Hand-over after the visit to the cell builder

They build standard handling and spot-welding cells for press shops and body plants. They need a large six-axis industrial robot arm that carries a gripper and a panel between fixtures. We would also sell it from the catalogue: 1,500 a year in all.

What they ask:
- Payload is 80 kg, gripper included, at 2,230 mm from the turning axis to the wrist centre. The load's centre of gravity lies up to 150 mm from the tool face and 100 mm off its axis. At full stretch the tool hangs straight down.
- Speeds are at least 150°/s at the base, 125 at the shoulder, 140 at the elbow, 200 in the wrist and 300 at the tool.
- The base turns through 320°. The wrist tilts 110° each way, and forearm and tool roll 300° each way.
- Repeatability is ±0.1 mm.
- It runs two shifts, with a pick every ten seconds.
- The wrist goes down between fixtures 300 mm apart. Nothing may hang along forearm or wrist.
- There is dust, spatter and splashing: IP54 for the body, IP67 for the wrist.
- It must not sag when power is cut, and must know its position after three months off.
- If shoulder or elbow runs into its end of travel at full speed, no casting may break. Changing a small part afterwards is accepted.
- Their crane lifts 800 kg.

It must fit:
- a pedestal with four M20 bolts on a 500 mm square
- tools to ISO 9409-1-100-6-M8
- our six-axis cabinet: 400 V outputs peaking at 60, 60, 36, 18, 18 and 18 A, 24 V, and 5 V with serial lines for position. One cable with a size 24 B connector enters at the rear.
- an 8 mm air hose at 5 bar, wanted again at the elbow

We have the usual shop for such machinery: machining, grinding, gear cutting, sheet metal, welding, heat treatment, plastics, rubber and paint. Foundries, forges, extruders, electronics houses and the bearing and drive trade supply the rest.

---

**What full stretch asks of shoulder and elbow**

The reach adds up as 320 mm from the turning axis to the shoulder, 870 mm of lower arm, and √(1015² + 225²) = 1,040 mm from elbow to wrist centre. The payload alone puts 80 × 9.81 × 1.91 = 1,500 N·m on the shoulder. I estimate 2,160 N·m more from the arm's own weight, and the 100 mm offset adds 78. The shoulder therefore holds about 3,740 N·m. The same estimate gives the elbow about 1,530 N·m. Both figures need weighed parts to confirm them.

**No counterweight**

A counterweight on a 0.5 m lever would need 3,740 / (9.81 × 0.5) = 760 kg, which leaves almost nothing of the crane's 800 kg for the robot. A 5 kW motor of 28 N·m through a 171:1 cycloidal reducer gives 28 × 171 × 0.85 = 4,070 N·m continuously, so by estimate the shoulder carries its load unaided, with 9% in hand.

The lower arm stands on one side of the turret's cheek and the motor on the other, in line with the reducer. The two main bearings inside the reducer carry the arm.

**Wrist motors at the elbow**

The elbow's reducer is rated at 1,568 N·m, which leaves about 40. Moving the tilt and tool motors from the elbow out to the wrist would add 13 × 9.81 × 0.9 = 115 N·m. The shafts saved would give back only some 20. Their cables would also have to twist inside the forearm, as nothing may hang along it.

So all three wrist motors sit at the elbow, behind a gearbox. Spur pairs of 30 and 50 teeth turn three nested shafts inside the forearm:
- The outer tube drives the forearm's roll.
- The middle tube drives the tilt through a mitre pair.
- The inner rod drives the tool through a mitre pair, a spur pair and another mitre pair.

The tilt reducer lies on one side of the wrist and the tool's gears on the other. Over plugs and covers the wrist is 266 mm wide. These trains are coupled, so the controller must correct one axis for another.

**Cables up the turning axis**

An outside cable loop at the turntable's 220 mm radius would have to take up 2π × 220 = 1,380 mm in a full turn. I use a hollow reducer at the base and lead the harness through a pipe in it. There the harness only twists, half a turn each way, over 690 mm. The base motor then stands 150 mm off centre and drives a 96-tooth centre gear with a 24-tooth pinion.

**Torque and speed, axis by axis**

- Base: the reducer allows 2,700 N·m rated and 6,750 peak. With the load on the tool's axis, its inertia is 80 × 2.23² = 398 kg·m², and I estimate 840 with the arm. The peak gives 8 rad/s², so 170°/s takes about 0.37 s at full stretch.
- Shoulder: 4,070 N·m rated against 3,740, and 10,900 peak.
- Elbow: 1,568 N·m rated against 1,530, and 3,920 peak.
- Forearm roll and tilt: the load asks 785 N × 0.34 m = 267 N·m, plus a little for the hand itself. The reducers give 450.
- Tool: 785 × 0.1 = 78 N·m against 245.

The gearing is 140, 171, 145, 98, 97 and 68 to 1. At 170, 140, 160, 230, 230 and 350°/s no main motor passes 4,000 rpm and no wrist motor 5,000. Every motor has a spring-applied brake. The shoulder's holds 42 × 171 = 7,180 N·m and the elbow's 20 × 145 = 2,900.

**Iron below, aluminium above**

The base is cast iron; turret and lower arm are ductile iron. The lower arm is a cored box 88 mm deep, with a 16 mm outer wall and a 9 mm inner one. In aluminium the same section would bend more than twice as far.

Past the elbow, weight counts more. Elbow housing, forearm and wrist are A356-T6, because iron at 2.6 times the density would overload the elbow drive. The forearm is a Ø102 tube. With the tool held level, the payload puts about 760 N·m on the rear of its slim part, or some 11 MPa, so stiffness and repeated starts matter there rather than static strength.

All these are hollow, with machined seats for reducers. At 1,500 a year, sand casting with cores suits them, followed by milling of seats and faces. That asks for draft, core openings, 3 mm of stock on the main seats, and coves where webs meet hubs.

**Joints that hold by friction**

Pilots centre the reducers and pins hold their angle, while screw friction carries the torque. At the forearm's roll, six M10 give 6 × 32 kN × 0.15 × 0.056 m = 1,610 N·m against a peak of 1,125. At the tilt, twelve M8 give 12 × 20 kN × 0.15 × 0.052 m = 1,870. Hardened washers spread the load on aluminium.

**Gears without a quench after cutting**

The spur gears are 42CrMo4 bar, hardened and tempered to 300 HB. They are bored and ground, then hobbed last, so no heat treatment distorts the teeth. I estimate 480 MPa on the base gears' flanks at rated torque and 750 at the peak, against a lasting 770. That is 3% on an estimate, so tooth life over the real cycle must be calculated, and the gears widened if need be. Case-hardened, ground teeth would wear less but need grinding after the quench. The mitre gears are bought hardened and ground.

**Catching a runaway**

Lugs on the lower arm meet solid faces on turret and elbow through steel buffers that crush. The shoulder's absorb 125 kN × 22 mm = 2,750 J against an estimated 2,200. The elbow's absorb 48 × 20 = 960 J against 780. Strokes of 18 and 17 mm would leave only 2% and 5% in hand, which scatter in the crushing force can use up. The longer stroke adds 4 mm to the shoulder's buffers, or 1.2° at 188 mm from the axis, and I give up 2° of travel at each end for it. All buffers are replaced after one crash.

**Harness, sheet and small parts**

The leads lie loose in a Ø54 cloth sleeve, held in slit rubber liners under sheet clamps. At the elbow the sleeve's line bends on 63 mm, just over five diameters of its thickest lead, 12 mm. The connector's clip-in modules pass the pipe's 64 mm bushes, so the harness goes in and out as a finished loom.

Sheet covers and brackets are laser-cut and mostly bent, which needs no press tools. Encoder caps, six a robot and 9,000 a year, are moulded. Motors, reducers, bearings, seals, mitre gears, buffers and connectors are bought.

**Assembly and service**

The order is base, base reducer, turret, shoulder drive, lower arm, elbow, forearm with its shafts, wrist, harness, covers. The forearm's shafts and the tool's cross shafts are built up on the bench. Each axis has two zero marks for mastering. The cells are changed from above, under a lid on the base.

**Check against the brief**

- Reach: met, 2,230 mm.
- Payload: to be tested. At full stretch with the tool hanging, 80 kg stays within every axis's rated torque by estimate, but the elbow is at 98%, so weighed parts must confirm it. With the tool held out level instead, the elbow needs 1,530 + 785 × 0.225 = 1,710 N·m, which is above its rating, so it may hold that pose only briefly. The reducer bearings' moment ratings must be confirmed with the supplier.
- Speeds: met, at 170, 140, 160, 230 and 350°/s.
- Travel: met, with 360° at the base, 125° of tilt each way and 360° of roll each way.
- Repeatability: to be tested. The base encoder's 60 seconds of arc, divided by 140, is 0.005 mm at full reach. The base gears' backlash makes 0.2 / 120 / 35 × 2,230 = 0.11 mm, which must be summed with the reducers' lost motion.
- Duty: missed. The elbow housing's worst notch is estimated at ±75 MPa, equal to what it bears for ten million starts, so it has no margin. At two starts a pick that is some 870 working days, and a crack would drop forearm and load, so web and coves must be thickened until strain gauges show at most 75 / 1.5 = 50 MPa at the notch. Each kilogram added there, some 0.2 m from the elbow, takes 9.81 × 0.2 = 2 N·m of the 40 its drive has left. How thick web and coves must be, within what the drive can carry, has still to be worked out. The model that follows lacks this, and no robot may ship until it is put right. With the arm upright and loaded, the controller is set to take 0.3 s to bring the base to speed. The elbow is at 98% standing still, so motor heat and reducer life need a sum over the ten-second cycle.
- Gap of 300 mm: met, 266. Nothing runs outside forearm or wrist.
- IP54 and IP67: IP54 is missed, as the base's four 9 mm drain holes stand open to dust; they need drain plugs, which the model lacks. The rest is to be tested. Lip seals, O-rings and gaskets close the joints. A cloth that stands spatter has yet to be chosen for the harness.
- No sag: the brakes' torque holds every axis; the drop while they close is to be tested. Position memory: met, as 40 µA over 2,200 h is 0.09 Ah from C cells.
- Runaway: to be tested. The shoulder's buffers have 550 J in hand and the elbow's 180 J, for scatter in the crushing force. That leaves out the motor's push: at its peak the shoulder's adds 10,900 × 0.022 / 0.188 = 1,276 J and the elbow's at least 3,920 × 0.020 / 0.184 = 426 J, so the drives must cut out at contact or the buffers must grow. The iron lugs' corners may yield, so castings are inspected after a crash. The base axis has only threads for an optional stop.
- Mass: met, 697 kg with its base plate. It hangs in slings, and the turret has no lifting eye. An M12 eye-bolt thread above the shoulder would be good for only about 340 kg, and someone would hang the robot there all the same. As the thread would stand 320 + 60 = 380 mm ahead of the turning axis, the folded robot would also tip far over. A trial lift must prove that the robot hangs level in its slings.
- Pedestal, tool face, cabinet and air: met, with M20 holes on a 500 mm square, ten M8 on a 100 mm circle (the standard's six among them), motor peaks of 60, 36 and 18 A, a 24 B inlet at the rear and 8 mm hose to the elbow.

The elbow loop of the harness will wear first, so its leads are bought as cable made for flexing. Most such cable wants 7.5 diameters or more, so its maker must confirm five, or the loop must widen.

design.py (build123d, millimetres) builds the pieces and their assembly, and ends with product, the parts list, where each made piece names the folder of its shop programs. Its other words: bodies: what moves as one, the first standing still; joins: how the copies of a body hold; joints: a tree, each at 0 in the pose drawn; flexible: thin and springy; couples: gears, screws, belts and cables; cables: drawn only; order: each copy with the way it comes from, and how far; show: about six seconds of the product at work; stands: false if it is held, hung or bolted down; mounted: what a wall, door or bench holds; yearly: how many are made in a year; spec: the ratings, loads, sizes and flows of such a product; drives: what moves each axis; tools: tool points with their payload; tolerances: datums, sizes and fits that matter, by piece. Part 1 of 6:

FILE: design.py
"""Six-axis handling robot, 80 kg at 2,230 mm."""
import math
from functools import cache
from typing import NamedTuple

from build123d import *


ORIGIN, PX, NX, PY, NY, PZ, NZ = (0, 0, 0), (1, 0, 0), (-1, 0, 0), (0, 1, 0), (0, -1, 0), (0, 0, 1), (0, 0, -1)
PITCH = {3: 0.5, 4: 0.7, 5: 0.8, 6: 1, 8: 1.25, 10: 1.5, 12: 1.75, 16: 2, 20: 2.5}
CLEARANCE = {3: 3.4, 4: 4.5, 5: 5.5, 6: 6.6, 8: 9, 10: 11, 12: 13.5, 16: 17.5, 20: 23}
CLINCH_SHANK, PIN_PLAY, PIN_FLOAT = 8.7, 0.1, 1
DOWELS = {6: (16, 10), 8: (20, 12), 12: (32, 17)}  # ISO 8734: length, and how much of it is pressed in
PIN_LAND = 0.15  # of a diamond pin's diameter: it holds the angle, and floats 0.26 either way toward the pilot or the round dowel
WASHERS = {8: (8.4, 16, 1.6), 10: (10.5, 18, 1.6), 12: (13, 24, 2.5), 20: (21, 37, 3)}  # ISO 7089, the M10 ISO 7092; 300 HV
CAP_HEAD = {3: (5.5, 2.5), 4: (7, 3), 5: (8.5, 4), 6: (10, 5), 8: (13, 6), 10: (16, 8), 12: (18, 10), 16: (24, 14), 20: (30, 17)}  # ISO 4762: head, key


class Holes(NamedTuple):
    """Like holes whose mouths lie at points on a face that looks along out."""
    out: tuple
    points: list
    size: float  # the screw's, or the reamer's
    depth: float
    kind: str  # clear, loose, blind, through (both tapped), port (M10 x 1), clinch (for a press nut), reamed, dowel (reamed, blind) or pin (a slip fit, blind)
    spot: tuple = ()  # spot face or counterbore over the mouth: diameter, height

    @property
    def pitch(self):
        return 1 if self.kind == "port" else PITCH[self.size]

    @property
    def d(self):
        return {"clear": CLEARANCE[self.size], "loose": self.size + 1.5, "clinch": CLINCH_SHANK, "pin": self.size + PIN_PLAY}.get(self.kind, self.size)

    @property
    def core(self):
        return round(self.size - self.pitch - 0.001 * (self.size == 12) + 0.001 * (self.size == 8), 1)

    @property
    def core_depth(self):
        return self.depth + 3 * self.pitch

    def under(self, depth, kind="blind", gasket=0):
        """The tapped holes that take the screws of these."""
        return Holes(self.out, [p - Vector(self.out) * (self.depth + gasket) for p in self.points], self.size, depth, kind)

    def pressed(self):
        """The holes across the joint that hold the dowels of these."""
        return Holes(tuple(-v for v in self.out), self.points, self.size, DOWELS[self.size][1], "dowel")

    def seats(self, frame=Location()):
        return [frame * stand(self.out, p) for p in self.points]

    def moved(self, frame):
        return self._replace(out=tuple(round(v, 9) for v in Plane(frame * stand(self.out)).z_dir), points=[(frame * Pos(p)).position for p in self.points])


class Bore(NamedTuple):
    """A round machined seat or face, cut from the side out, between two levels on its axis."""
    out: tuple
    at: tuple
    d: float
    top: float
    floor: float
    cored: float = 0  # diameter that is open as cast
    lead: float = 0  # chamfer at the mouth
    spigot: float = 0  # diameter that is left standing


class Flat(NamedTuple):
    """A machined face inside a rectangle."""
    out: tuple
    low: tuple
    high: tuple
    top: float
    floor: float


class ArcPocket(NamedTuple):
    """A milled slot round the axis, between two angles."""
    out: tuple
    radius: float
    angles: tuple
    wide: float
    top: float
    floor: float


class PinSlot(NamedTuple):
    """A blind slot for a dowel, along the x of its place."""
    place: Location
    wide: float
    deep: float


class Sheet(NamedTuple):
    """Folded sheet: the corners of each panel on one skin, with a radius as fourth figure. A panel hinges on its first edge."""
    thick: float
    side: tuple  # where the first panel's metal lies
    panels: list
    holes: tuple = ()
    windows: tuple = ()  # in the first panel


class Gasket(NamedTuple):
    """A flat gasket from z = 0 up, under the cover that has these holes."""
    thick: float
    line: list
    window: list
    holes: Holes

    @property
    def spots(self):
        return [[v for v, out in zip(xyz(p), self.holes.out) if not out] for p in self.holes.points]


class Turned(NamedTuple):
    """A round piece from z = 0 up: (diameter, end) steps outside and inside."""
    outside: tuple
    inside: tuple = ()


class Gear(NamedTuple):
    """A spur gear along z: teeth from 0 to face, hub on to length."""
    module: float
    teeth: int
    face: float
    hub: float
    length: float
    shaft: float
    key: float
    set_screw: bool = False

    @property
    def radius(self):
        return self.module * self.teeth / 2


class Plug(NamedTuple):
    """An angled power plug along z, its cable leaving along x."""
    thread: float
    pitch: float
    body: float
    axis: float
    out: float


class Buffer(NamedTuple):
    """A steel tube with one fold begun, which crushes at an even force."""
    d: float
    high: float
    wall: float
    stroke: float
    kilonewtons: float


class Circlip(NamedTuple):
    groove: float
    wide: float  # of the groove
    thick: float
    lug: float
    back: float
    gap: float
    eye: float


class Motor(NamedTuple):
    """A servo motor along z: flange face at 0, shaft up."""
    square: float
    length: float
    flange: float
    pilot: float
    circle: float
    screw: int
    shaft: float
    reach: float
    key: float
    end_screw: int
    rotor: float
    ring: float  # bore of the O-ring in its face
    plug: Plug


class Reducer(NamedTuple):
    """A two-stage cycloidal reducer along z: output face at 0, body down."""
    flange: float
    body: float
    length: float
    nose: float  # the carrier stands so far out of the case
    flange_at: float
    flange_thick: float
    circle: float
    bolts: tuple  # angles of the holes in its flange
    screw: int
    tapped: bool
    carrier: float
    lip: float
    plate: float
    hollow: float
    sun: float
    pattern: tuple  # carrier threads: size, radius, angles
    ring: float  # bore of the O-ring in the output face, inside the screws, or outside them where they pass through
    dowel: tuple  # in the carrier: size, radius, angle
    spigot: float = 0
    through: bool = False  # its screws pass through the carrier's posts from behind, and the link that holds its case lies before the flange


class Stack(NamedTuple):
    bore: float  # radius of the pin ring
    disc: float
    bearing: float
    rear: float  # top of the carrier's rear plate
    orbit: float  # radius of cranks and posts
    crank: float


def point(out, level, a=0, b=0):
    """The point at a level on the axis out, with the other two coordinates in order."""
    return Vector((level, a, b) if out[0] else (a, level, b) if out[1] else (a, b, level))


def on(out, level, spots):
    return out, [point(out, level, *s) for s in spots]


def polar(radius, angles, centre=(0, 0)):
    return [(centre[0] + radius * math.cos(math.radians(a)), centre[1] + radius * math.sin(math.radians(a))) for a in angles]


def evenly(count):
    return tuple((k + 0.5) * 360 / count for k in range(count))


def clusters(middles, spread):
    return tuple(m + s for m in middles for s in spread)


def grid(first, second):
    return [(a, b) for a in first for b in second]


def stand(out, at=(0, 0, 0)):
    """The place that turns a piece's z along out."""
    return Plane(at, x_dir=PX if abs(out[0]) < 1e-6 else Vector(PZ).cross(Vector(out)), z_dir=out).location


# Axes
SHOULDER_AHEAD, SHOULDER_HIGH, ARM_LENGTH, ELBOW_RISE, FOREARM_LENGTH, FLANGE_OUT = 320, 450, 870, 225, 1015, 175
LEAN, TILT = 61, 90
SHOULDER = (-SHOULDER_AHEAD, SHOULDER_HIGH)
ARM = Pos(-SHOULDER_AHEAD, 0, SHOULDER_HIGH) * Rot(0, LEAN - 90, 0)
ELBOW = Pos((ARM * Pos(ARM_LENGTH, 0, 0)).position)
WRIST_IN_ELBOW = Pos(-FOREARM_LENGTH, 0, ELBOW_RISE)
WRIST = ELBOW * WRIST_IN_ELBOW
STOCK, SPOT, LEAD, BREAK = 3, 2, 1, 0.5  # machining stock, spot faces, chamfers
RIM_BREAK = 0.4  # on the cut edges that a hand meets
DRAFT, POCKET_DRAFT = 1, 2  # degrees, from the parting or from the joint of two cores
PILOT_PLAY, HUB_PLAY, GRIP, JOURNAL = 0.06, 0.02, 0.02, 0.01  # slip fits; pressed seats and journals are drawn at the middle of their bands, inside N7 and at k5 to m5
J6_SHAFT_D, HUB_GRIP = 15, 0.03  # every hub of the J6 train is bored S6 for its h6 shaft: friction alone holds 32 N m or more, against the motor's peak of 27

# Motors and reducers
LARGE_PLUG, SMALL_PLUG = Plug(40, 1.5, 44, 45, 70), Plug(20, 1, 22, 24, 28)
MAIN_MOTOR = Motor(174, 215, 18, 114.3, 200, 12, 32, 70, 10, 10, 96, 120, LARGE_PLUG)
ELBOW_MOTOR = Motor(130, 200, 14, 110, 145, 8, 24, 55, 8, 8, 70, 115, LARGE_PLUG)
WRIST_MOTOR = Motor(100, 165, 10, 80, 115, 6, 19, 40, 6, 8, 54, 85, SMALL_PLUG)
SHAFT_COLLAR, POST_HIGH, POST_SPAN, MAGNET_GAP = 6, 10, 23, 2.2  # the rotor's magnet ends 1 mm from the turn counter's latches on the board's underside
ENCODER_D, ENCODER_HIGH, ENCODER_PILOT, ENCODER_SOCKET_AT = 36, 6, 2, (-16, -13)  # each motor comes with its 19-bit optical encoder, piloted in its end shield and calibrated on its own shaft to 60 seconds of arc
CAP_D, CAP_HIGH, CAP_WALL, CAP_EARS, CAP_FLAT, CAP_HOLE, CAP_HOLE_Z, BOARD_D, BOARD_THICK = 76, 38, 2.5, 44, 33, 16.2, 24, 58, 1.6
BOARD_SOCKET_AT, BOARD_SOCKET_HIGH = 22, 3.6
CAP_RING, CAP_GROOVE = (70, 1.5), (2, 1.2)  # O-ring under the cap's rim; width and depth of its groove
J1_REDUCER = Reducer(390, 335, 115, 7, 58, 27, 364, evenly(20), 12, False, 296, 318, 30, 110, 108, ((12, 140, (*clusters((-54, -126), (-13.5, -4.5, 4.5, 13.5)), *clusters((29, 151), (-13.5, -4.5, 4.5, 13.5)))),), 256, (8, 145, -90))
J2_REDUCER = Reducer(325, 284, 125, 7, 40, 28, 304, evenly(16), 12, True, 236, 262, 32, 30, 50,
                     ((12, 108, clusters((0, 120, 240), (-26, -15.6, -5.2, 5.2, 15.6, 26))), (12, 88, clusters((0, 120, 240), (-13, 0, 13))), (12, 70, clusters((0, 120, 240), (-8.5, 8.5)))), 102, (8, 112, 35))
J3_REDUCER = Reducer(280, 240, 104, 7, 28, 24, 260, evenly(12), 12, True, 192, 218, 34, 24, 40, ((10, 85, clusters((60, 180, 300), (-34, -22, 0, 22, 34))), (16, 65, clusters((60, 180, 300), (-12.5, 12.5)))), 102, (8, 85, 0))
WRIST_REDUCER = Reducer(178, 146, 64, 3, 25, 20, 161, clusters(evenly(4), (-22, -11, 0, 11, 22)), 8, False, 126, 136, 20, 36, 56, ((10, 56, clusters((92, 268), (-20.5, 0, 20.5))),), 70, (8, 56, 180), 62)
J5_SPREAD, J5_CARRIER_TURN = (-24, -8, 8, 24), 60
J5_REDUCER = WRIST_REDUCER._replace(bolts=evenly(16), pattern=((8, 52, clusters((0, 120, 240), J5_SPREAD)),), ring=118, dowel=(8, 50, 60), through=True)
J6_REDUCER = Reducer(160, 132, 43, 2, 9, 20, 146, evenly(12), 6, False, 104, 120, 15, 0, 24, ((6, 40, evenly(12)),), 0, (6, 40, 90), 40)
MAIN_REDUCERS = J1_REDUCER, J2_REDUCER, J3_REDUCER
RING_PINS, CASE_PILOT, OIL_SEAL = 40, 20, (5.5, 6)
CORD, GROOVE_DEEP, GROOVE_WIDE, GROOVE_AT = 2.5, 2, 3.3, 6  # O-rings, squeezed by a fifth
ROOT_CORD, CARTRIDGE_CORD, CORNER = 2, 1.5, 1.4  # O-rings in a chamfer of 1.4 cords, squeezed by 18%
GASKET, GASKET_SQUEEZED, PLUG_RING = 0.5, 0.4, (10, 14, 1)
FOAM, FOAM_SQUEEZED = 3, 2  # closed-cell gaskets on the base's three milled cover faces

# Gears, shafts and bearings
KEY_RISE = {5: 2, 6: 2.5, 8: 3, 10: 3}  # DIN 6885: a key of this width stands so far out of its shaft
KEY, KEY_LENGTH, KEY_ROOM, SET_SCREW = 5, 18, 0.3, 5  # the key of the 15 mm shafts serves the thin-walled tubes too; by itself it bears the axes' peaks with 90 MPa at most
CENTRE_GEAR = Gear(2.5, 96, 22, 114, 26, 100, 10)
J1_PINION = Gear(2.5, 24, 24, 48, 66, MAIN_MOTOR.shaft, MAIN_MOTOR.key)
GEAR_STEP = 26  # between the three gear planes behind the forearm
J6_PINION, J5_PINION, J4_PINION = (Gear(2, 30, 23, 32, 35 + k * GEAR_STEP, WRIST_MOTOR.shaft, WRIST_MOTOR.key) for k in range(3))
J5_WHEEL, J4_WHEEL = (Gear(2, 50, 14, shaft + 14, 24, shaft, KEY, True) for shaft in (30, 45))
J6_WHEEL, CROSS_GEAR = Gear(2, 50, 14, 29, 22, J6_SHAFT_D, KEY), Gear(2, 42, 12, 25, 21, J6_SHAFT_D, KEY)
BEVEL_MODULE = 2
SMALL_BEVEL, LARGE_BEVEL = (20, 8, J6_SHAFT_D, 28, 32), (28, 9, 30, 42, 50)  # teeth, face, bore, hub, apex to back
B6002, B6206, B6809, B6909, B6820 = (15, 32, 9), (30, 62, 16), (45, 58, 7), (45, 68, 12), (100, 125, 13)
HK1516, HK3020 = (15, 21, 16, 2, 20), (30, 37, 20, 2.5, 31)  # bore, outside, width, needle, count; their seals part the elbow's grease from the wrist's
SEAL_45, SEAL_80, AXK1528 = (45, 62, 8), (80, 100, 10), (15, 28, 4)
SHIM, MITRE_SHIM, NECK_SHIM = (15, 21, 1), (30, 42, 1), (50, 62, 1)  # picked from 0.5 to 1.5 in steps of 0.1, to set each mitre gear at its distance from the apex
CIRCLIP_15 = Circlip(14.3, 1.1, 1, 3.6, 2.2, 3.3, 1.7)  # DIN 471
CIRCLIP_30 = Circlip(29.2, 1.6, 1.5, 0, 2.3, 4, 0)  # snap ring SW 30; its groove is plunge-ground 0.4 deep, and holds 3.7 kN
CIRCLIP_45 = Circlip(44, 1.6, 1.5, 0, 2.3, 4, 0)  # snap ring SW 45
CIRCLIP_58 = Circlip(59.2, 1.6, 1.5, 0, 2.3, 8, 0)  # snap ring SB 58, for a bore
CIRCLIP_68 = Circlip(71, 2.65, 2.5, 7.8, 6.1, 9.2, 3)  # DIN 472

# Base
BASE_HALF, FOOT_HIGH, BASE_R, BASE_HIGH, BASE_WALL = 220, 41, 204, 180, 18
BASE_FLOOR = (130, 144)
BED_HALF, BED_THICK, BED_SPAN = 315, 25, 250
ON_BED = Pos(0, 0, BED_THICK)
PAD_HALF, PAD_HIGH, PAD_Y = 114, 140, 222
DUCT_HALF, DUCT_HIGH, BOX_FRONT, BOX_BACK, BOX_HALF, BOX_HIGH, BOX_WALL = 125, 146, 272, 390, 205, 186, 10
PANEL_THICK, INLET, AIR_PORT, FOOT_NOTCHES = 4, (-135, 87), (-80, 152), (-153, 220)
INLET_CUT, INLET_FIXINGS = (35, 112), (32, 130)  # bulkhead housing of size 24 B
MODULE, MODULE_PITCH, MODULE_AXES = (34, 14.6, 36), 14.7, ("J4", "J5", "J2", "J1", "J6", "J3")  # each axis's leads end in a clip-in module, which passes the pipe's bushes: the loom is threaded finished, from above
INLET_DEEP, INLET_BEND = 12, 60
BATTERY_AT, BATTERY_CUT, BATTERY_FLANGE, BATTERY_SEAT = (340, 110), (52, 132), (88, 144), BOX_HIGH + 2
BATTERY_PLACE, HAND_HOLE = Pos(*BATTERY_AT, BATTERY_SEAT + FOAM_SQUEEZED), (-38, 36, 38, 100)
PIPE_D, PIPE_BORE, PIPE_COLLAR, PIPE_TOP, BUSH_BORE = 80, 70, 84, 366, 64
BOOT_SKIRT, BOOT_HIGH, BOOT_WALL = 14, 30, 3  # closes the pipe round the sleeve, which has a greased wear band there
BASE_RIB, BASE_CLAMP_Z, FUSE_AT = (144, 160), 73, (342, 40, 118)  # the harness is clamped to a rib that faces the rear opening
J1_PLACE = Pos(0, 0, BASE_HIGH + J1_REDUCER.flange_at + J1_REDUCER.flange_thick)

# Turret
TABLE_R, TABLE_LOW, TABLE_HIGH, DRUM_R, DECK = 220, 260, 276, 172, 335
GEAR_ROOM_R, GEAR_ROOM_TOP, SEAL_BOSS, MOTOR_PAD, MOTOR_PAD_HALF = 126, 318, 348, 363, 92
TABLE_FACE_R, PINION_FLOOR, STOP_LUG_LOW, STOP_LUG_HIGH = 174, 272, 194, 314
PIPE_SEAL = GEAR_ROOM_TOP + B6820[2] + 2
CHEEK_R, CHEEK_FACE, CHEEK_BACK, J2_MOTOR_Y = 170, -72, 8, 30
WALL_Y, WALL_JOINT, WALL_TOP, POST_X, POST_Y, POST_CLAMP_Z = (-70, -52), -57, 505, 165, -40, 375
TURRET_COVE, STOP_COVE = 12, 24  # the cheek's web takes the arm's side load, so it runs out to deck, table, wall and forward stop in coves
HAUNCH_X, HAUNCH_Y = (-300, -80), (-6, 68)
J1_MOTOR_AT = (0, CENTRE_GEAR.radius + J1_PINION.radius)
EAR_Y, GUIDE_X, GUIDE_Y, GUIDE_LOW, GUIDE_THICK = -225, (-245, -150), (-268, -204), 220, 3  # the guide box swings over the battery lid, however it hangs in its screw holes
COVER_FRONT, COVER_BACK, COVER_Y, COVER_LOW, COVER_HIGH, COVER_STEP = -435, 125, (45, 292), 345, 625, 556

# Lower arm: x runs from the shoulder to the elbow
ARM_FACE, ARM_BACK, ARM_TOP, ARM_BOTTOM, ARM_WALL, ARM_EDGE = -190, -102, 140, -58, 9, 9
ARM_OUTER_WALL = 16  # feeds the pads on it from the risers on the hubs
J2_HUB_R, J3_HUB_R, J2_POCKET, J3_POCKET = 165, 137, -170, -150
J2_OUTPUT = CHEEK_FACE - J2_REDUCER.flange_thick - J2_REDUCER.flange_at
ARM_BOSSES = [(137, 120), (323, 121), (511, 121), (703, 121), (141, -65), (326, -39), (517, -39), (709, -49)]
BOSS_Y, CLAMP_Y, HARNESS_V = -199, -194, 41
ARM_CLAMPS, ARM_GUARD, ARM_PADS = (188, 690), 417, grid((251, 629), (-8, 90))
CORE_PLUG, CORE_WINDOWS = (70, 8, 2), [(u, HARNESS_V) for u in (290, 435, 580)]
CLAMP_WIDE, CLAMP_HIGH, CLAMP_FOOT, CLAMP_SPAN, CLAMP_LENGTH, GUARD_LENGTH, GUARD_SPAN, SHEET = 64, 56, 54, 45, 48, 144, 60, 2
SLEEVE, LINER_BORE, LINER_PROUD, LINER_SLIT, LINER_SQUEEZE = 54, 50, 2, 2, 1  # a slit rubber liner is opened round the padded sleeve, and then squeezed by its clamp
TIE_BAND, TIE_WIDE, TIE_HEAD, TIE_FOOT = 1.5, 7.6, (13, 12, 9), (5, 7)  # each tie's barbed foot is pushed into a hole
TIES_ON_TURRET, TIE_HIGH, END_TIE_HIGH = [(-105, -181), (-128, -183)], 41, 27
# The end stops are lugs cast on the arm's back. They meet steel buffers that crush, and are changed after a crash: at full speed and load, J2 brings 2,200 J and J3 780 J, their fall included
J2_BUFFER, J3_BUFFER, BUFFER_STUD = Buffer(46, 43, 4, 22, 125), Buffer(40, 31, 2.2, 20, 48), (10, 12)
LUG_HIGH, LUG_COVE = 52, 5  # J2's lug stands where the arm bends most when J1 starts, so its root is coved up to the buffer
J2_LUG, J3_LUG = [(153, 96), (223, 96), (214, 139), (152, 126)], [(664, -49), (708, -5), (708, 19), (664, 19)]
FORWARD_STOP = [(-232, 242), (-242, 198)]  # the seat of J2's forward buffer, on the turret

# Elbow housing, about the elbow axis
BARREL_R, BARREL_FACE, BARREL_JOINT, BARREL_BACK, J3_MOTOR_Y = 150, -76, -20, -6, 14
J3_OUTPUT = BARREL_FACE - J3_REDUCER.flange_thick - J3_REDUCER.flange_at
ROOT_X, ROOT_R, ROOT_PILOT, ROOT_PILOT_LONG, ROOT_CIRCLE, ROOT_THICK = -285, 119, 186, 12, 105, 15
ANVIL_Y, ELBOW_BOSS, ELBOW_BOSS_Y = -96, (-240, 142), -92
GEARBOX_FRONT, GEARBOX_BACK, GEARBOX_HALF, GEARBOX_ROOM = -270, -165, 112, (-261, -182)
WEB_BACK, WEB_TOP, WEB_COVE = 5, 205, 30  # the web takes the forearm's side load: it rises under the hood, and its back runs out from the gearbox to the barrel in a cove
WEB_END_COVE, MOTOR_FACE_LOW = 20, 229  # its underside runs into the barrel in a cove too, and the step of the upper motors' face stays clear of its top
WEB_POCKET_Y, WEB_RAMP_X = -24, -185  # from there the floor of its pocket rises at 45 degrees toward the barrel
WRIST_MOTORS_AT = polar(J6_WHEEL.radius + J6_PINION.radius, (135, 45, -45), (0, ELBOW_RISE))  # J4, J5, J6
HOOD_FRONT, HOOD_BACK, HOOD_TAIL, HOOD_LEFT, HOOD_RIGHT, HOOD_TOP, HOOD_LOW, HOOD_BEVEL, HOOD_SILL = -176, 50, 193, -136, 270, 368, -100, 62, 218
HOOD_KNEE, HOOD_SCREW_Z, BRACKET, FILLER_Y = 20, -30, 4, 120
# The nine leads pass under the hood's edge in a rubber comb, 7 mm clear of it; the three longest have a clip on the right stay too
COMB_X, COMB_PAD, COMB_HIGH, COMB_LENGTH, COMB_CLAMPED, COMB_GRIP, COMB_TURN = HOOD_FRONT - 13, 341, 21, 34, 24, 0.4, 56
COMB = {**{lead: (y, 6, 8) for lead, y in zip(("J4 power", "J5 power", "J6 power", "air"), range(-24, 10, 11))}, "J3 power": (22, 10.5, 12),
        **{f"{axis} feedback": (y, 15, 6) for axis, y in zip(("J4", "J5", "J6", "J3"), range(-24, 10, 11))}}  # across, up, diameter
CLIP_BORE, CLIP_BAND, CLIP_WIDE, CLIP_REACH, CLIP_AT = 21, 2, 15, 23, (145, 215)
ELBOW_CLAMP = Plane((-172, -160, 198), x_dir=(-math.cos(math.radians(50)), 0, math.sin(math.radians(50))), z_dir=NY)

# Forearm and wrist, about the wrist centre
FOREARM_FRONT, FOREARM_ROOT, TUBE_R, FLARE_R, TUBE_WALL = 223, FOREARM_LENGTH + ROOT_X, 51, 90, 9
FOREARM_BOSSES, FOREARM_BOSS_TOP = (408, 581), 65
BULKHEAD, FOREARM_END = (FOREARM_FRONT + 32, FOREARM_FRONT + 44), FOREARM_ROOT + ROOT_PILOT_LONG  # the bulkhead closes the J4 reducer's grease room
J4_OUTPUT = FOREARM_FRONT - WRIST_REDUCER.flange_thick - WRIST_REDUCER.flange_at
NECK_R, HEAD_R, HEAD_LEFT, DISC_R, DISC_Y, J5_OUTPUT, COLLAR_R, COLLAR_SEAT, NECK_BEARING = 39, 42, -71, 72, 38, 56, 80, 160, 72
NECK_RIB_Y, NECK_RIB_HALF, NECK_RIB_R = 48, 36, 22  # a broad rib on the neck's far side carries the J5 disc into the collar
DISC_STEP_R, DISC_STEP_DEEP = 70, 3  # the disc's cast rim is milled back where it turns inside the tilting housing's ring
RING_R, RING_Y = 93, (57, J5_OUTPUT + WRIST_REDUCER.flange_at)
POCKET_R, POCKET_WIDE, DISC_POCKET_Y, DISC_POCKETS, COLLAR_POCKETS = 55, 18, 40, ((66, 96), (156, 204), (264, 294)), ((136, 147), (170, 190), (213, 224))
LEG_HALF, LEG_INSIDE, LEG_FLOOR, LEG_FACE, LEG_END, SIDE_COVER = 52, -75, -87, -113, 55, 14
CROSS_DROP = 2 * CROSS_GEAR.radius
PLATE_HALF, PLATE_TOP, PLATE_LOW, HUMP_R = 82, -106, -132, 28
RING_WEB_HALF, RING_WEB_COVE = 64, 5  # the web under the J5 ring carries that axis's torque, and meets the plate in a cove
J6_OUTPUT = PLATE_LOW - J6_REDUCER.flange_thick - J6_REDUCER.flange_at
END_COVER_R, END_COVER_HIGH, END_COVER_SEAT = 92, 34, 24
CARTRIDGE_D, CARTRIDGE_FLANGE, CARTRIDGE_RIM, CARTRIDGE_BORE, CARTRIDGE_CIRCLE = 45, 70, 5, 28, 58
CARTRIDGE_NOSE = SMALL_BEVEL[4] + SHIM[2]
CARTRIDGE_LENGTH = CARTRIDGE_RIM - LEG_FLOOR - CARTRIDGE_NOSE
FLANGE_D, FLANGE_RECESS, FLANGE_RECESS_DEEP, FLANGE_CIRCLE, FLANGE_THICK = 125, 63, 6, 100, FLANGE_OUT + J6_OUTPUT  # ISO 9409-1-100-6-M8
WHEEL_BACK = FOREARM_LENGTH + GEARBOX_ROOM[1] - 2
# The 6206 in the neck locates the J5 tube, and a thrust bearing at each end of that tube locates the J6 rod, which floats in the elbow's bearing
# The two shims beside the 6206 always add up to 2: they move tube and rod together, and so set the rod's mitre gear. The tube's has a shim of its own
J6_BEARING, MITRE_TIP = WHEEL_BACK + 3, 12
J6_SHAFT = (MITRE_TIP, J6_BEARING + B6002[2])  # both ends
J6_CIRCLIP = WHEEL_BACK - J6_WHEEL.length - CIRCLIP_15.thick
J5_SHAFT = (SMALL_BEVEL[4] + AXK1528[2], J6_CIRCLIP - SHIM[2] - AXK1528[2])
J5_HELD = (NECK_BEARING, NECK_BEARING + B6206[2])  # between the tube's snap rings
J4_SHAFT = (J4_OUTPUT + WRIST_REDUCER.length - 26, WHEEL_BACK - 2 * GEAR_STEP)
END_PLAY, FLOAT = 0.1, 0.2
CROSS_GEAR_BACK = -LEG_FACE - 2
CROSS_COLLAR_D, CROSS_COLLAR = 19, (CARTRIDGE_NOSE + B6002[2], CROSS_GEAR_BACK - CROSS_GEAR.length - B6002[2])  # between the inner rings; the front bearing takes the mitre's thrust, the rear one floats
CROSS_SHAFT = (MITRE_TIP, CROSS_GEAR_BACK - BREAK)  # its end screw clamps gear and inner ring to the collar
REAR_BEARING = FOREARM_END - 8 - B6909[2]
J4_HELD = (REAR_BEARING, REAR_BEARING + B6909[2])  # between the tube's snap rings
HEAD_BEARING = HEAD_LEFT + SEAL_45[2] + 4  # a snap ring keeps the 6809 on its shoulder, and the cartridge floats in it
KEY_IN = 11  # a key's middle from its shaft's end
NECK_FLOOR = NECK_BEARING - NECK_SHIM[2]
SLEEVE_BORE, SLEEVE_LENGTH = 56, J4_OUTPUT - 4 - J5_HELD[1] - NECK_SHIM[2] - END_PLAY

J2_IN_ARM = stand(NY, (0, J2_OUTPUT, 0))
J2_PLACE = ARM * J2_IN_ARM
J2_CASE_PLACE = stand(NY, point(NY, J2_OUTPUT, *SHOULDER))
J3_IN_ARM = stand(NY, (ARM_LENGTH, J3_OUTPUT, 0))
J3_IN_ELBOW = stand(NY, (0, J3_OUTPUT, 0))
J4_IN_WRIST = stand(NX, (J4_OUTPUT, 0, 0)) * Rot(0, 0, 180)
J5_IN_WRIST = stand(NY, (0, J5_OUTPUT, 0))
J5_CARRIER_IN_WRIST = J5_IN_WRIST * Rot(0, 0, J5_CARRIER_TURN)
J6_IN_WRIST = stand(NZ, (0, 0, J6_OUTPUT))
J1_MOTOR_PLACE = stand(NZ, (*J1_MOTOR_AT, MOTOR_PAD)) * Rot(0, 0, 180)
J2_MOTOR_PLACE = stand(NY, point(NY, J2_MOTOR_Y, *SHOULDER))
J3_MOTOR_IN_ELBOW = stand(NY, (0, J3_MOTOR_Y, 0)) * Rot(0, 0, 90)
WRIST_MOTORS_IN_ELBOW = [stand(NX, (GEARBOX_BACK, *at)) * Rot(0, 0, turn) for at, turn in zip(WRIST_MOTORS_AT, (-90, 180, 180))]


def stack(r):
    rest, band = r.length - r.plate, (r.carrier - r.sun) / 2
    return Stack(r.lip / 2 + 1, round(0.22 * rest), round(0.18 * rest), -r.plate - 2 * round(0.22 * rest), (r.carrier + r.sun) / 4, round(0.16 * band))


def case_holes(r):
    """The holes in a reducer's flange, from the output side."""
    return Holes(*on(PZ, -r.flange_at, polar(r.circle / 2, r.bolts)), r.screw, r.flange_thick, "through" if r.tapped else "clear")


def case_holes_behind(r, grip, spot):
    """The holes in the piece behind a reducer's flange."""
    return Holes(*on(NZ, -r.flange_at - r.flange_thick - grip, polar(r.circle / 2, r.bolts)), r.screw, grip, "clear", spot)


def carrier_holes(r, grip, frame, spot=0, room=2):
    """The holes in the piece on a reducer's output face, by size."""
    return [Holes(*on(PZ, grip, [p for s, radius, angles in r.pattern if s == size for p in polar(radius, angles)]), size, grip, "clear", (CAP_HEAD[size][0] + room, spot) if spot else ()).moved(frame)
            for size in sorted({row[0] for row in r.pattern})]


def through_holes(r):
    """The holes through a carrier's posts, from behind."""
    (size, radius, angles), = r.pattern
    back = stack(r).rear - stack(r).bearing - 3.02
    return Holes(*on(NZ, back, polar(radius, angles)), size, -back, "clear")


def motor_holes(m):
    return Holes(*on(NZ, -m.flange, polar(m.circle / 2, evenly(4))), m.screw, m.flange, "clear")


def clamp_holes(along=(0,)):
    return Holes(*on(PZ, SHEET, grid(along, (-CLAMP_SPAN, CLAMP_SPAN))), 6, SHEET, "loose")


def port(out, at, depth, spot=(16, 3)):
    return Holes(out, [Vector(at)], 10, depth, "port", spot)


def pin_holes(out, points, size=8):
    length, pressed = DOWELS[size]
    return Holes(out, points, size, length - pressed + 2, "pin")


def carrier_pin(r):
    """The dowel hole in the piece on a reducer's output face."""
    size, radius, angle = r.dowel
    return pin_holes(*on(NZ, 0, polar(radius, [angle])), size)


def case_pin(r):
    """The dowel hole in the piece that holds a reducer's flange."""
    out, level = (NZ, -r.flange_at) if r.through else (PZ, -r.flange_at - r.flange_thick)
    return pin_holes(*on(out, level, [(0, r.circle / 2)]), r.dowel[0])


def pin_slot(hole, frame):
    """A reducer's dowel hole, drawn out toward its axis: the pilot centres the joint, and the dowel holds only the angle."""
    at, = hole.points
    return PinSlot(frame * Plane(at, x_dir=(at.X, at.Y, 0), z_dir=hole.out).location, hole.d, hole.depth)


def radial(axis, level, radius, angle):
    """The way out and the mouth of a hole in a rim."""
    return tuple(point(axis, 0, *polar(1, [angle])[0])), [point(axis, level, *polar(radius, [angle])[0])]


def zero_mark(out, points):
    return Holes(out, [Vector(p) for p in points], 3, 4, "pin")


def buffer_hole(side, root, buffer):
    """In the middle of a lug's side, which tapers from the level root."""
    lean, level = math.radians(DRAFT), ARM_BACK + LUG_HIGH - 1 - buffer.d / 2
    a, b = (point(PY, level, *corner) for corner in side)
    out, up = Vector(PY).cross(b - a).normalized(), Vector(PY if level > root else NY)
    return Holes(tuple(out * math.cos(lean) + up * math.sin(lean)), [(a + b) / 2 - out * abs(level - root) * math.tan(lean)], BUFFER_STUD[0], BUFFER_STUD[1] + 3, "blind")


# Hole patterns, each in the frame of its link
ANCHOR_HOLES = Holes(*on(PZ, FOOT_HIGH - SPOT, [*grid((-192, 192), (-150, 150)), *grid((-150, 150), (-192, 192))]), 20, FOOT_HIGH - SPOT, "clear", (40, 3))
JACK_HOLES = Holes(*on(PZ, FOOT_HIGH, grid((-198, 198), (-198, 198))), 12, 24, "blind")
FORK_HOLES = [Holes(*on(out, out[1] * PAD_Y, grid((-99, 99), (20, 120))), 16, 20, "blind") for out in (NY, PY)]
SIDE_PLATE_HOLES = Holes(*on(NY, -PAD_Y - FOAM_SQUEEZED - SHEET, [(0, 115), (-50, 68), (50, 68)]), 5, SHEET, "loose")
PANEL_HOLES = Holes(*on(PX, BOX_BACK + PANEL_THICK, [*grid((-193, 193), (24, 162)), *grid((-96, 0, 96), (11, 175))]), 6, PANEL_THICK, "loose")
INLET_HOLES = Holes(*on(PX, BOX_BACK + PANEL_THICK + 5, grid(*[(middle - span / 2, middle + span / 2) for middle, span in zip(INLET, INLET_FIXINGS)])), 4, 5, "clear")
BASE_CLAMP = stand(PX, (BASE_RIB[1], 0, BASE_CLAMP_Z))
DRAIN_HOLES = Holes(*on(PY, PAD_Y, grid((-30, 30), (7,))), 8, PAD_Y - BASE_R + BASE_WALL + 4, "clear"), Holes(*on(NZ, 0, grid((345,), (-150, 150))), 8, 12, "clear")
BASE_EARTH_HOLE = Holes(*on(PX, BOX_FRONT + BOX_WALL, [(-140, 60)]), 6, 10, "blind")
BOX_PAD_HOLES = Holes(*on(NY, -BOX_HALF - 9, grid((356,), (66, 130))), 10, 11, "blind")
BATTERY_HOLES = Holes(*on(PZ, 12, grid((-36, 36), (-60, 60))), 5, 12, "clear")
J1_CASE_HOLES = case_holes(J1_REDUCER).moved(J1_PLACE)
J1_CARRIER_HOLES, = carrier_holes(J1_REDUCER, DECK - SPOT - J1_PLACE.position.Z, J1_PLACE, 3)
J2_CASE_HOLES = case_holes_behind(J2_REDUCER, CHEEK_BACK - SPOT - CHEEK_FACE, (20, 3)).moved(J2_CASE_PLACE)
J2_CARRIER_HOLES, = carrier_holes(J2_REDUCER, J2_OUTPUT - J2_POCKET + 2, J2_IN_ARM, 4, 5)
J3_CARRIER_HOLES = carrier_holes(J3_REDUCER, J3_OUTPUT - J3_POCKET + 2, J3_IN_ARM, 4)
J3_CASE_HOLES = case_holes_behind(J3_REDUCER, BARREL_BACK - SPOT - BARREL_FACE, (26, 3)).moved(J3_IN_ELBOW)
ROOT_HOLES = Holes(*on(NX, FOREARM_ROOT - ROOT_THICK + 3, polar(ROOT_CIRCLE, evenly(12))), 10, ROOT_THICK - 3, "clear")
J4_CASE_HOLES = case_holes(WRIST_REDUCER).moved(J4_IN_WRIST)
J4_CARRIER_HOLES, = carrier_holes(WRIST_REDUCER, J4_OUTPUT - COLLAR_SEAT, J4_IN_WRIST, 24, 3)
J5_CARRIER_HOLES = through_holes(J5_REDUCER).moved(J5_CARRIER_IN_WRIST)  # the pockets in the wrist body show these screws' tips, as no driver would reach heads there
J5_CASE_HOLES = case_holes_behind(J5_REDUCER, END_COVER_SEAT, (17, END_COVER_HIGH - END_COVER_SEAT + 1)).moved(J5_IN_WRIST)
J6_CASE_HOLES = case_holes(J6_REDUCER).moved(J6_IN_WRIST)
FLANGE_SCREW_HOLES = Holes(*on(PZ, 7, polar(*J6_REDUCER.pattern[0][1:])), 6, 7, "clear", (11, FLANGE_THICK - 7))
TOOL_HOLES = Holes(*on(PZ, FLANGE_THICK, polar(FLANGE_CIRCLE / 2, [a for a in range(0, 360, 30) if a % 180])), 8, FLANGE_THICK, "through")
TOOL_PIN_HOLES = Holes(*on(PZ, FLANGE_THICK, polar(FLANGE_CIRCLE / 2, (0, 180))), 8, FLANGE_THICK, "reamed")
CARTRIDGES_IN_WRIST = [stand(NY, (0, 0, z)) for z in (0, -CROSS_DROP)]
CARTRIDGE_HOLES = Holes(*on(PZ, CARTRIDGE_LENGTH, polar(CARTRIDGE_CIRCLE / 2, evenly(4))), 5, CARTRIDGE_RIM, "clear")
ACCESS_HOLES = Holes(*on(NZ, 0, polar(CARTRIDGE_CIRCLE / 2, clusters(evenly(4), [360 / CROSS_GEAR.teeth]))), 8, CROSS_GEAR.face, "loose")  # the cartridge's screws pass through its gear
SIDE_COVER_HOLES = Holes(*on(NY, LEG_FACE - 8, [*grid((-28, 28), (46, -CROSS_DROP - 46)), *grid((-44, 44), (-CROSS_DROP / 2,))]), 5, 8, "clear", (10, SIDE_COVER - 7))
CLAMPS_IN_ARM = [stand(NY, (u, CLAMP_Y, HARNESS_V)) for u in ARM_CLAMPS]
GUARD_IN_ARM = stand(NY, (ARM_GUARD, CLAMP_Y, HARNESS_V))
GUARD_HOLES = clamp_holes((-GUARD_SPAN, GUARD_SPAN))
REAR_BUFFER_HOLE, FORWARD_BUFFER_HOLE = buffer_hole(J2_LUG[:2], ARM_BACK, J2_BUFFER), buffer_hole(FORWARD_STOP, WALL_JOINT, J2_BUFFER)
J3_BUFFER_HOLES = [buffer_hole(side, ARM_BACK, J3_BUFFER) for side in (J3_LUG[:2], J3_LUG[2:])]
# A screw keeps the thread for the user's bracket clean
ELBOW_BOSS_HOLE = Holes(*on(NY, ELBOW_BOSS_Y, [ELBOW_BOSS]), 8, 14, "blind")
TIE_HOLES = Holes(*on(PZ, TABLE_HIGH + 6, TIES_ON_TURRET), TIE_FOOT[0], TIE_FOOT[1] + 1, "pin")
END_TIE_HOLE = Holes(*on(PZ, ELBOW_RISE + GEARBOX_HALF + 1.3, [(-246, -47)]), TIE_FOOT[0], TIE_FOOT[1] + 1, "pin")
POST_CLAMP = stand(PX, (POST_X, POST_Y, POST_CLAMP_Z)) * Rot(0, 0, 90)
RISER_HOLES = Holes(*on(PY, WALL_Y[1] + BRACKET, grid((-45, 55), (485,))), 6, BRACKET, "loose")
RISER_CLAMP = stand(PY, (0, WALL_Y[1] + BRACKET, 525)) * Rot(0, 0, 90)
EAR_HOLES = Holes(*on(NY, EAR_Y - BRACKET, grid((-117, -83), (304,))), 8, BRACKET, "clear")
GUIDE_HOLES = Holes(*on(PX, GUIDE_X[1] + BRACKET, grid((-253,), (294, 314))), 6, BRACKET, "clear")
COVER_HOLES = [Holes(*on(PX, COVER_BACK + SHEET, grid((165, 215), (325,))), 6, SHEET, "loose"), Holes(*on(NX, COVER_FRONT - SHEET, grid((60,), (425, 475))), 6, SHEET, "loose")]
HOOD_LEFT_HOLES = Holes(*on(NY, HOOD_LEFT, [(-75, 265), (22, 236)]), 6, SHEET, "loose")
HOOD_BEVEL_HOLES = Holes((0, -math.sqrt(0.5), math.sqrt(0.5)), [Vector(-164, HOOD_LEFT + 32, HOOD_TOP - HOOD_BEVEL + 32)], 4, SHEET, "loose")
HOOD_RIGHT_HOLES = Holes(*on(PY, HOOD_RIGHT, grid((-110, 120), (HOOD_SCREW_Z,))), 6, SHEET, "loose")
HOOD_TAIL_HOLES = Holes(*on(PX, HOOD_TAIL, grid((60, 205), (HOOD_SCREW_Z,))), 6, SHEET, "loose")
HOOD_TIE_HOLES = Holes(*on(PX, HOOD_BACK, [(-74, 232), (156, 211)]), 6, SHEET, "clinch")
LEFT_STAY_HOLES = Holes(*on(NY, HOOD_LEFT + SHEET, grid((-190,), (268, 290))), 6, BRACKET, "loose")
RIGHT_STAY_HOLES = Holes(*on(PX, GEARBOX_BACK + BRACKET, grid((32,), (50, 85))), 8, BRACKET, "loose")
COMB_IN_ELBOW = Pos(COMB_X, 0, COMB_PAD) * Rot(-DRAFT, 0, 0) * Pos(0, CLAMP_FOOT, 0)
CLIP_IN_ELBOW = stand(PX, (GEARBOX_BACK + BRACKET, *CLIP_AT))
CLIP_HOLE = Holes(*on(PZ, CLIP_BAND, [(0, 0)]), 6, CLIP_BAND, "clear")
STANDOFF_HOLES = Holes(NY, [ELBOW_CLAMP.from_local_coords((47, b, ELBOW_CLAMP.origin.Y + GEARBOX_HALF + BRACKET)) for b in (20, 44)], 8, BRACKET, "loose")
CAP_HOLES = Holes(*on(PZ, 4, grid((0,), (-CAP_EARS, CAP_EARS))), 4, 4, "clear")
BOARD_HOLES = Holes(*on(PZ, BOARD_THICK, grid((0,), (-POST_SPAN, POST_SPAN))), 3, BOARD_THICK, "clear")

# Each joint has a pilot, with a dowel in a slot at J1 to J3 and a diamond pin in forearm and wrist; the base has a round dowel and a diamond pin
J1_CASE_SLOT, J2_CASE_SLOT, J3_CASE_SLOT = (pin_slot(case_pin(r), frame) for r, frame in zip(MAIN_REDUCERS, (J1_PLACE, J2_CASE_PLACE, J3_IN_ELBOW)))
J1_CARRIER_SLOT, J2_CARRIER_SLOT, J3_CARRIER_SLOT = (pin_slot(carrier_pin(r), frame) for r, frame in zip(MAIN_REDUCERS, (J1_PLACE, J2_IN_ARM, J3_IN_ARM)))
BASE_PINS = pin_holes(*on(NZ, 0, [(-205, 110), (240, 190)]), 12)
ROOT_PIN = pin_holes(*on(PX, FOREARM_ROOT, [(ROOT_CIRCLE, 0)]))._replace(depth=ROOT_THICK + 1)
# An axis is at its zero when its two marks stand in line, which tells the motor's turn; the encoder tells the rest
J1_MARKS = zero_mark(*radial(PZ, 160, BASE_R, 50)), zero_mark(*radial(PZ, TABLE_LOW + 6, TABLE_R, 50))
J2_MARKS = zero_mark(NX, [(SHOULDER[0] - CHEEK_R, -60, SHOULDER[1])]), zero_mark(PZ, [(0, -115, J2_HUB_R)])
J3_MARKS = zero_mark(NZ, [(ARM_LENGTH, -115, -J3_HUB_R)]), zero_mark(PX, [(BARREL_R, -64, 0)])
J4_MARKS = zero_mark(PY, [(FOREARM_FRONT + 6, FLARE_R - 1, 0)]), zero_mark(PY, [(J4_OUTPUT - 6, COLLAR_R, 0)])
J5_MARKS = zero_mark(PZ, [(0, J5_OUTPUT - 6, DISC_R)]), zero_mark(NX, [(-RING_R, RING_Y[0] + 12, 0)])
J6_MARKS = zero_mark(NX, [(-PLATE_HALF, 0, PLATE_LOW + 8)]), zero_mark(NX, [(-FLANGE_D / 2, 0, FLANGE_THICK - 5)])
J1_STOP_HOLES = Holes(*on(NZ, TABLE_LOW, polar(TABLE_R - 17, (20, 32))), 12, TABLE_HIGH + 2 - TABLE_LOW, "through")

# Grease inlets and outlets
BASE_PORT = port((*polar(1, [-108])[0], 0), (*polar(BASE_R, [-108])[0], 160), 44, ())
TURRET_PORTS = [port(PZ, (95, 20, DECK - SPOT), 18), port(PY, point(PY, CHEEK_BACK - SPOT, SHOULDER[0], SHOULDER[1] + 124), 20)]
ARM_PORTS = [port(NY, (22, ARM_FACE + SPOT, -38), 50), port(NY, (ARM_LENGTH + 40, ARM_FACE + SPOT, 0), 62)]

ELBOW_PORTS = [port(PY, (0, BARREL_BACK - SPOT, -100), 16), port(PY, (-220, FILLER_Y, ELBOW_RISE), 28, ()), port(NZ, (-220, 72, ELBOW_RISE - GEARBOX_HALF - 1), 29, ())]
SIDE_COVER_PORT = port(NY, (0, LEG_FACE - SIDE_COVER + 2, -CROSS_DROP / 2), SIDE_COVER - 2)
FOREARM_PORT = port(PY, (BULKHEAD[0] - 7, FLARE_R + 1, 0), 24, ())
HEAD_PORT, PLATE_PORT = port(NX, (-HEAD_R, 0, 0), 10, ()), port(PZ, (-54, 0, PLATE_TOP), 12, ())  # the outlet of J4 and J5, the inlet of J6
END_COVER_Y = RING_Y[1] + WRIST_REDUCER.flange_thick
END_COVER_PORT = port(PY, (0, END_COVER_Y + END_COVER_HIGH - SPOT, 0), 10)


# Features that the pieces share
def outline(*corners):
    """A polygon; a third figure rounds its corner."""
    with BuildSketch() as sketch:
        clockwise = sum(a[0] * b[1] - a[1] * b[0] for a, b in zip(corners, (*corners[1:], corners[0]))) < 0
        Polygon(*[c[:2] for c in corners[::-1 if clockwise else 1]], align=None)
        for x, y, radius in (c for c in corners if len(c) > 2 and c[2]):
            fillet(sketch.vertices().sort_by_distance((x, y, 0))[0], radius)
    return sketch.face()


def four_corners(a0, b0, a1, b1, radius=0):
    return [(a0, b0, radius), (a1, b0, radius), (a1, b1, radius), (a0, b1, radius)]


def oblong(*sizes):
    return outline(*four_corners(*sizes))


def centred(size, at=(0, 0), margin=0):
    return [middle + side * (span / 2 + margin) for side in (-1, 1) for middle, span in zip(at, size)]


def disc(radius, at=(0, 0)):
    return Face(Wire.make_circle(radius, Plane.XY.shift_origin((*at, 0))))


def arc_slot(radius, angles, wide):
    with BuildSketch() as slot:
        SlotArc(Edge.make_circle(radius, start_angle=angles[0], end_angle=angles[-1]), wide)
    return slot.face()


def pad(shape, axis, start, end, edge=0, taper=0, both=False, mode=Mode.ADD):
    """Extrudes an outline between two levels; edge rounds the far end, or both."""
    plane = Plane.YZ.offset(start) if axis[0] else Plane.XZ.offset(-start) if axis[1] else Plane.XY.offset(start)
    way = point(axis, math.copysign(1, end - start))
    with BuildPart() as feature:
        section = plane * shape
        extrude(section if section.normal_at().dot(way) > 0 else -section, abs(end - start))
        if taper:
            draft([side for side in feature.faces() if abs(side.normal_at().dot(way)) < 0.5], Plane(plane.origin, z_dir=way), taper)
        if edge:
            ends = feature.faces().filter_by(Axis((0, 0, 0), way)).sort_by(Axis((0, 0, 0), way))
            fillet(ends[-1].edges() + (ends[0].edges() if both else []), edge)
    add(feature.part, mode=mode)


def web(shape, start, joint, end, edge):
    """A wall across y that tapers both ways from a joint of the mould, with rounded edges."""
    with BuildPart() as feature:
        for level in (start, end):
            pad(shape, PY, joint, level, edge, DRAFT)
    add(feature.part)


def sloped(shape, axis, start, end, edge):
    """A pad whose far face falls by the draft toward +x."""
    way = point(axis, math.copysign(1, end - start))
    with BuildPart() as feature:
        pad(shape, axis, start, end)
        draft(feature.faces().sort_by(Axis(ORIGIN, way))[-1], Plane.YZ, DRAFT)
        fillet(feature.faces().sort_by(Axis(ORIGIN, way))[-1].edges(), edge)
    add(feature.part)


def spin(profile, place=Location(), mode=Mode.ADD):
    """Revolves (radius, height) corners about the z of a place."""
    add(place * Solid.revolve(Plane.XZ * outline(*profile), 360, Axis.Z), mode=mode)


def blend(part, radius):
    """Fillets the inside corners that the last feature left."""
    fillet([e for e in part.edges(Select.NEW) if e.is_interior], radius)


def cored(skin, *hollows):
    with BuildPart() as casting:
        add(skin)
        add(hollows, mode=Mode.SUBTRACT)
    return casting.part


def drill(*patterns):
    for h in patterns:
        r, rise = h.d / 2, h.spot[1] if h.spot else 0
        mouth = [(0, rise), (h.spot[0] / 2, rise), (h.spot[0] / 2, 0)] if h.spot else [(0, 0)]
        foot = {"blind": [(h.core / 2, -h.depth), (h.core / 2, -h.core_depth), (0, -h.core_depth - 0.3 * h.core)], "pin": [(0, -h.depth - 0.6 * r)],
                "dowel": [(r, -h.depth - 1), (0, -h.depth - 1 - 0.6 * r)]}.get(h.kind, [(0, -h.depth)])
        tool = Solid.revolve(Plane.XZ * outline(*mouth, (r, 0), (r, -h.depth), *foot), 360, Axis.Z)
        add([seat * tool for seat in h.seats()], mode=Mode.SUBTRACT)


def machine(*cuts):
    for c in cuts:
        if not isinstance(c, Bore):
            pad(oblong(*c.low, *c.high) if isinstance(c, Flat) else arc_slot(c.radius, c.angles, c.wide), c.out, c.floor, c.top, mode=Mode.SUBTRACT)
            continue
        r, inner, deep = c.d / 2, c.spigot / 2, abs(c.top - c.floor)
        wall = [(r, deep - c.lead), (r + c.lead, deep)] if c.lead and not inner else [(r, deep)]
        middle = [(inner - c.lead, deep), (inner, deep - c.lead)] if c.lead and inner else [(inner, deep)]
        spin([(inner, 0), (r, 0), *wall, *middle], stand(c.out, point(c.out, c.floor, *c.at)), Mode.SUBTRACT)


def mill_slots(*slots):
    for s in slots:
        with BuildSketch(mode=Mode.PRIVATE) as mouth:
            SlotCenterToCenter(2 * PIN_FLOAT, s.wide)
        extrude(s.place * mouth.face(), -s.deep, mode=Mode.SUBTRACT)


def rim(piece, cut):
    """The outline of the face that a cut leaves."""
    axis = Axis(point(cut.out, cut.floor), cut.out)
    return piece.faces().filter_by(axis).filter_by_position(axis, -0.01, 0.01).sort_by(SortBy.AREA)[-1].outer_wire()


def break_rims(piece, cuts):
    chamfer([edge for cut in cuts for edge in rim(piece, cut).edges()], RIM_BREAK)


def faced(out, at, d, level, cored=0):
    """A round face, cut down through its stock."""
    return Bore(out, at, d, level + sum(out) * STOCK, level, cored)


def square_face(out, at, half, level):
    return Flat(out, (at[0] - half, at[1] - half), (at[0] + half, at[1] + half), level + sum(out) * STOCK, level)


def seat(out, at, d, level, deep, cored=None, lead=LEAD):
    """A bore with its lead-in."""
    return Bore(out, at, d, level, level - sum(out) * deep, d - 2 * STOCK if cored is None else cored, lead)


def tail_relief(out, at, r, level):
    """Under a reducer's pilot the housing is bored out past the end of its case, so that no cast wall stands beside it"""
    return seat(out, at, r.body - 2, level - sum(out) * (CASE_PILOT + 2), r.length - r.flange_at - r.flange_thick - CASE_PILOT, r.body - 3 * STOCK, 0)


def folds(sheet):
    """Each panel, cut back to its bends, with the side of its metal; and each bend: parent, child, ends, way out, angle."""
    corners = [[Vector(c[:3]) for c in panel] for panel in sheet.panels]
    sides, backs, inward, hinges = [Vector(sheet.side)], [[0] * len(c) for c in corners], [], []
    for c in corners:
        edges = list(zip(c, c[1:] + c[:1]))
        normal = sum((a.cross(b) for a, b in edges), Vector()).normalized()
        inward.append([normal.cross(b - a).normalized() for a, b in edges])
    for child, c in enumerate(corners[1:], 1):
        along = (c[1] - c[0]).normalized()
        parent, k = next((i, k) for i, p in enumerate(corners[:child]) for k in range(len(p)) if all((q - c[0]).cross(along).length < 0.01 for q in (p[k], p[(k + 1) % len(p)])))
        out, side = -inward[parent][k], sides[parent]
        angle = math.atan2(inward[child][0].dot(side), inward[child][0].dot(out))
        sides.append(side * math.cos(angle) - out * math.sin(angle))
        backs[parent][k] = backs[child][0] = sheet.thick * (2 if angle > 0 else 1) * math.tan(abs(angle) / 2)
        hinges.append((parent, k, child, along, out, math.degrees(angle)))
    for c, ways, back in zip(corners, inward, backs):
        for k in range(len(c)):
            lean = ways[k - 1].dot(ways[k])
            c[k] += (ways[k - 1] * (back[k - 1] - lean * back[k]) + ways[k] * (back[k] - lean * back[k - 1])) / (1 - lean**2)
    bends, panels = [], []
    for parent, k, child, along, out, angle in hinges:
        root = corners[parent][k]
        spans = [sorted((q - root).dot(along) for q in edge) for edge in ((root, corners[parent][(k + 1) % len(corners[parent])]), corners[child][:2])]
        bends.append((parent, child, (root + along * max(s[0] for s in spans), root + along * min(s[1] for s in spans)), out, angle))
    for c, given, side in zip(corners, sheet.panels, sides):
        plane = Plane(c[0], x_dir=c[1] - c[0], z_dir=side)
        panels.append((plane * outline(*[(*tuple(plane.to_local_coords(q))[:2], *g[3:]) for q, g in zip(c, given)]), side))
    return panels, bends


def fold(sheet):
    """Panels, bends of one thickness inside, and holes."""
    panels, bends = folds(sheet)
    metal = [Solid.extrude(face, side * sheet.thick) for face, side in panels]
    for parent, _, (a, b), out, angle in bends:
        up = panels[parent][1] * sheet.thick
        axis = Axis(a + up * 2, out.cross(up)) if angle > 0 else Axis(a - up, up.cross(out))
        metal.append(Solid.revolve(Face(Wire.make_polygon([a, b, b + up, a + up])), abs(angle), axis))
    add(metal)
    drill(*sheet.holes)


# Castings: each as poured, then with its seats and holes
@cache
def base_skin():
    with BuildPart() as base:
        spin([(0, -STOCK), (BASE_R + 2.5, -STOCK), (BASE_R - 1, BASE_HIGH - 4), (BASE_R - 7, BASE_HIGH + STOCK), (0, BASE_HIGH + STOCK)])
        pad(oblong(-BASE_HALF, -BASE_HALF, BOX_FRONT + 12, BASE_HALF, 24), PZ, -STOCK, FOOT_HIGH, 3, DRAFT)
        blend(base, 8)
        pad(outline((-PAD_HALF - 3, -STOCK), (PAD_HALF + 3, -STOCK), (PAD_HALF, PAD_HIGH, 6), (-PAD_HALF, PAD_HIGH, 6)), PY, -PAD_Y - SPOT, PAD_Y, 1.5, both=True)
        pad(outline((100, -DUCT_HALF - 2), (238, -DUCT_HALF - 2, 10), (290, -DUCT_HALF - 52), (290, DUCT_HALF + 52), (238, DUCT_HALF + 2, 10), (100, DUCT_HALF + 2)), PZ, 10, DUCT_HIGH, 5, DRAFT)
        blend(base, 3)
        with BuildPart(mode=Mode.PRIVATE) as box:
            pad(outline((BOX_FRONT - 2.5, -STOCK), (BOX_BACK, -STOCK), (BOX_BACK, BOX_HIGH), (BOX_FRONT + 50, BOX_HIGH, 8), (BOX_FRONT, BOX_HIGH - 52, 8)), PY, -BOX_HALF, BOX_HALF)
            draft(box.faces().filter_by(Axis.Y), Plane.XY.offset(BOX_HIGH), DRAFT)
            fillet([e for e in box.edges() if (abs(e.center().Y) > 1 or e.center().X > BOX_BACK - 1) and e.center().Z > 0], 4)
        add(box.part)
        pad(oblong(BOX_FRONT - 5, 27 - BOX_HALF, BOX_BACK - 20, BOX_HALF - 17, 11), PZ, 10, BOX_HIGH, 5, DRAFT)
        pad(outline((BOX_FRONT + 3, BOX_HIGH - 60), (BOX_FRONT + 60, BOX_HIGH - 60), (BOX_FRONT + 60, BOX_HIGH - 6), (BOX_FRONT + 30, BOX_HIGH - 6, 6), (BOX_FRONT + 4, BOX_HIGH - 33, 6)), PY, 32 - BOX_HALF, 14 - BOX_HALF, 3)
        pad(oblong(338, -180, 366, -100, 3), PZ, BOX_HIGH - 1, BOX_HIGH + 1)  # for the rating label
        pad(oblong(348, -80, BOX_BACK - 6, 0, 6), PZ, BOX_HIGH - 1, BOX_HIGH + 3, 1.5, 5)
        pad(oblong(*centred(BATTERY_FLANGE, BATTERY_AT, 1), 7), PZ, BOX_HIGH - 1, BATTERY_SEAT + SPOT, taper=5)
        pad(oblong(333, -BOX_HALF - 10, 380, 10 - BOX_HALF, 7), PZ, -STOCK, 150, 3, DRAFT)  # runs down to the parting
        pad(disc(J1_REDUCER.body / 2 - STOCK), PZ, BASE_HIGH + STOCK, BASE_FLOOR[1], 3, POCKET_DRAFT, mode=Mode.SUBTRACT)
        for x in FOOT_NOTCHES:
            pad(outline((x - 6, -BASE_HALF - 2), (x + 6, -BASE_HALF - 2), (x, 4 - BASE_HALF, 2)), PZ, FOOT_HIGH, -STOCK, taper=DRAFT, mode=Mode.SUBTRACT)
    return base.part


@cache
def base_hollow():
    with BuildPart() as hollow:
        inside = BASE_R - BASE_WALL
        spin([(0, -STOCK), (inside, -STOCK), (inside - 3, BASE_FLOOR[0], 15), (0, BASE_FLOOR[0])])  # cable room
        pad(disc(PIPE_D / 2 - STOCK), PZ, *BASE_FLOOR)
        pad(oblong(BOX_WALL - DUCT_HALF, 12, DUCT_HALF - BOX_WALL, BASE_FLOOR[0] - 1, 12), PX, 120, BOX_FRONT + 30)
        pad(oblong(BASE_RIB[0], -CLAMP_WIDE / 2, BASE_RIB[1], CLAMP_WIDE / 2, 5), PZ, BASE_FLOOR[0], 10, 3, mode=Mode.SUBTRACT)
        pad(outline((BOX_FRONT + BOX_WALL, 11, 8), (BOX_BACK - 20, 11, 8), (BOX_BACK - 20, BOX_HIGH - BOX_WALL, 8), (BOX_FRONT + 55, BOX_HIGH - BOX_WALL, 8), (BOX_FRONT + BOX_WALL, BOX_HIGH - 57, 8)),
            PY, BOX_WALL - BOX_HALF, BOX_HALF - BOX_WALL, 6, both=True)
        pad(oblong(24 - BOX_HALF, 22, BOX_HALF - 24, BOX_HIGH - 20, 10), PX, BOX_BACK - 30, BOX_BACK)
        pad(oblong(*centred(BATTERY_CUT, BATTERY_AT), 6), PZ, BOX_HIGH - 30, BATTERY_SEAT + SPOT)
        pad(oblong(INLET[0] - 24, 16, INLET[0] + 24, 40, 4), PX, BOX_BACK - 30, BOX_BACK)  # clears the inlet's lower screws
        pad(oblong(*HAND_HOLE, 16), PY, -PAD_Y - SPOT, -150)  # hand hole
    return hollow.part


@cache
def base_casting():
    return cored(base_skin(), base_hollow())
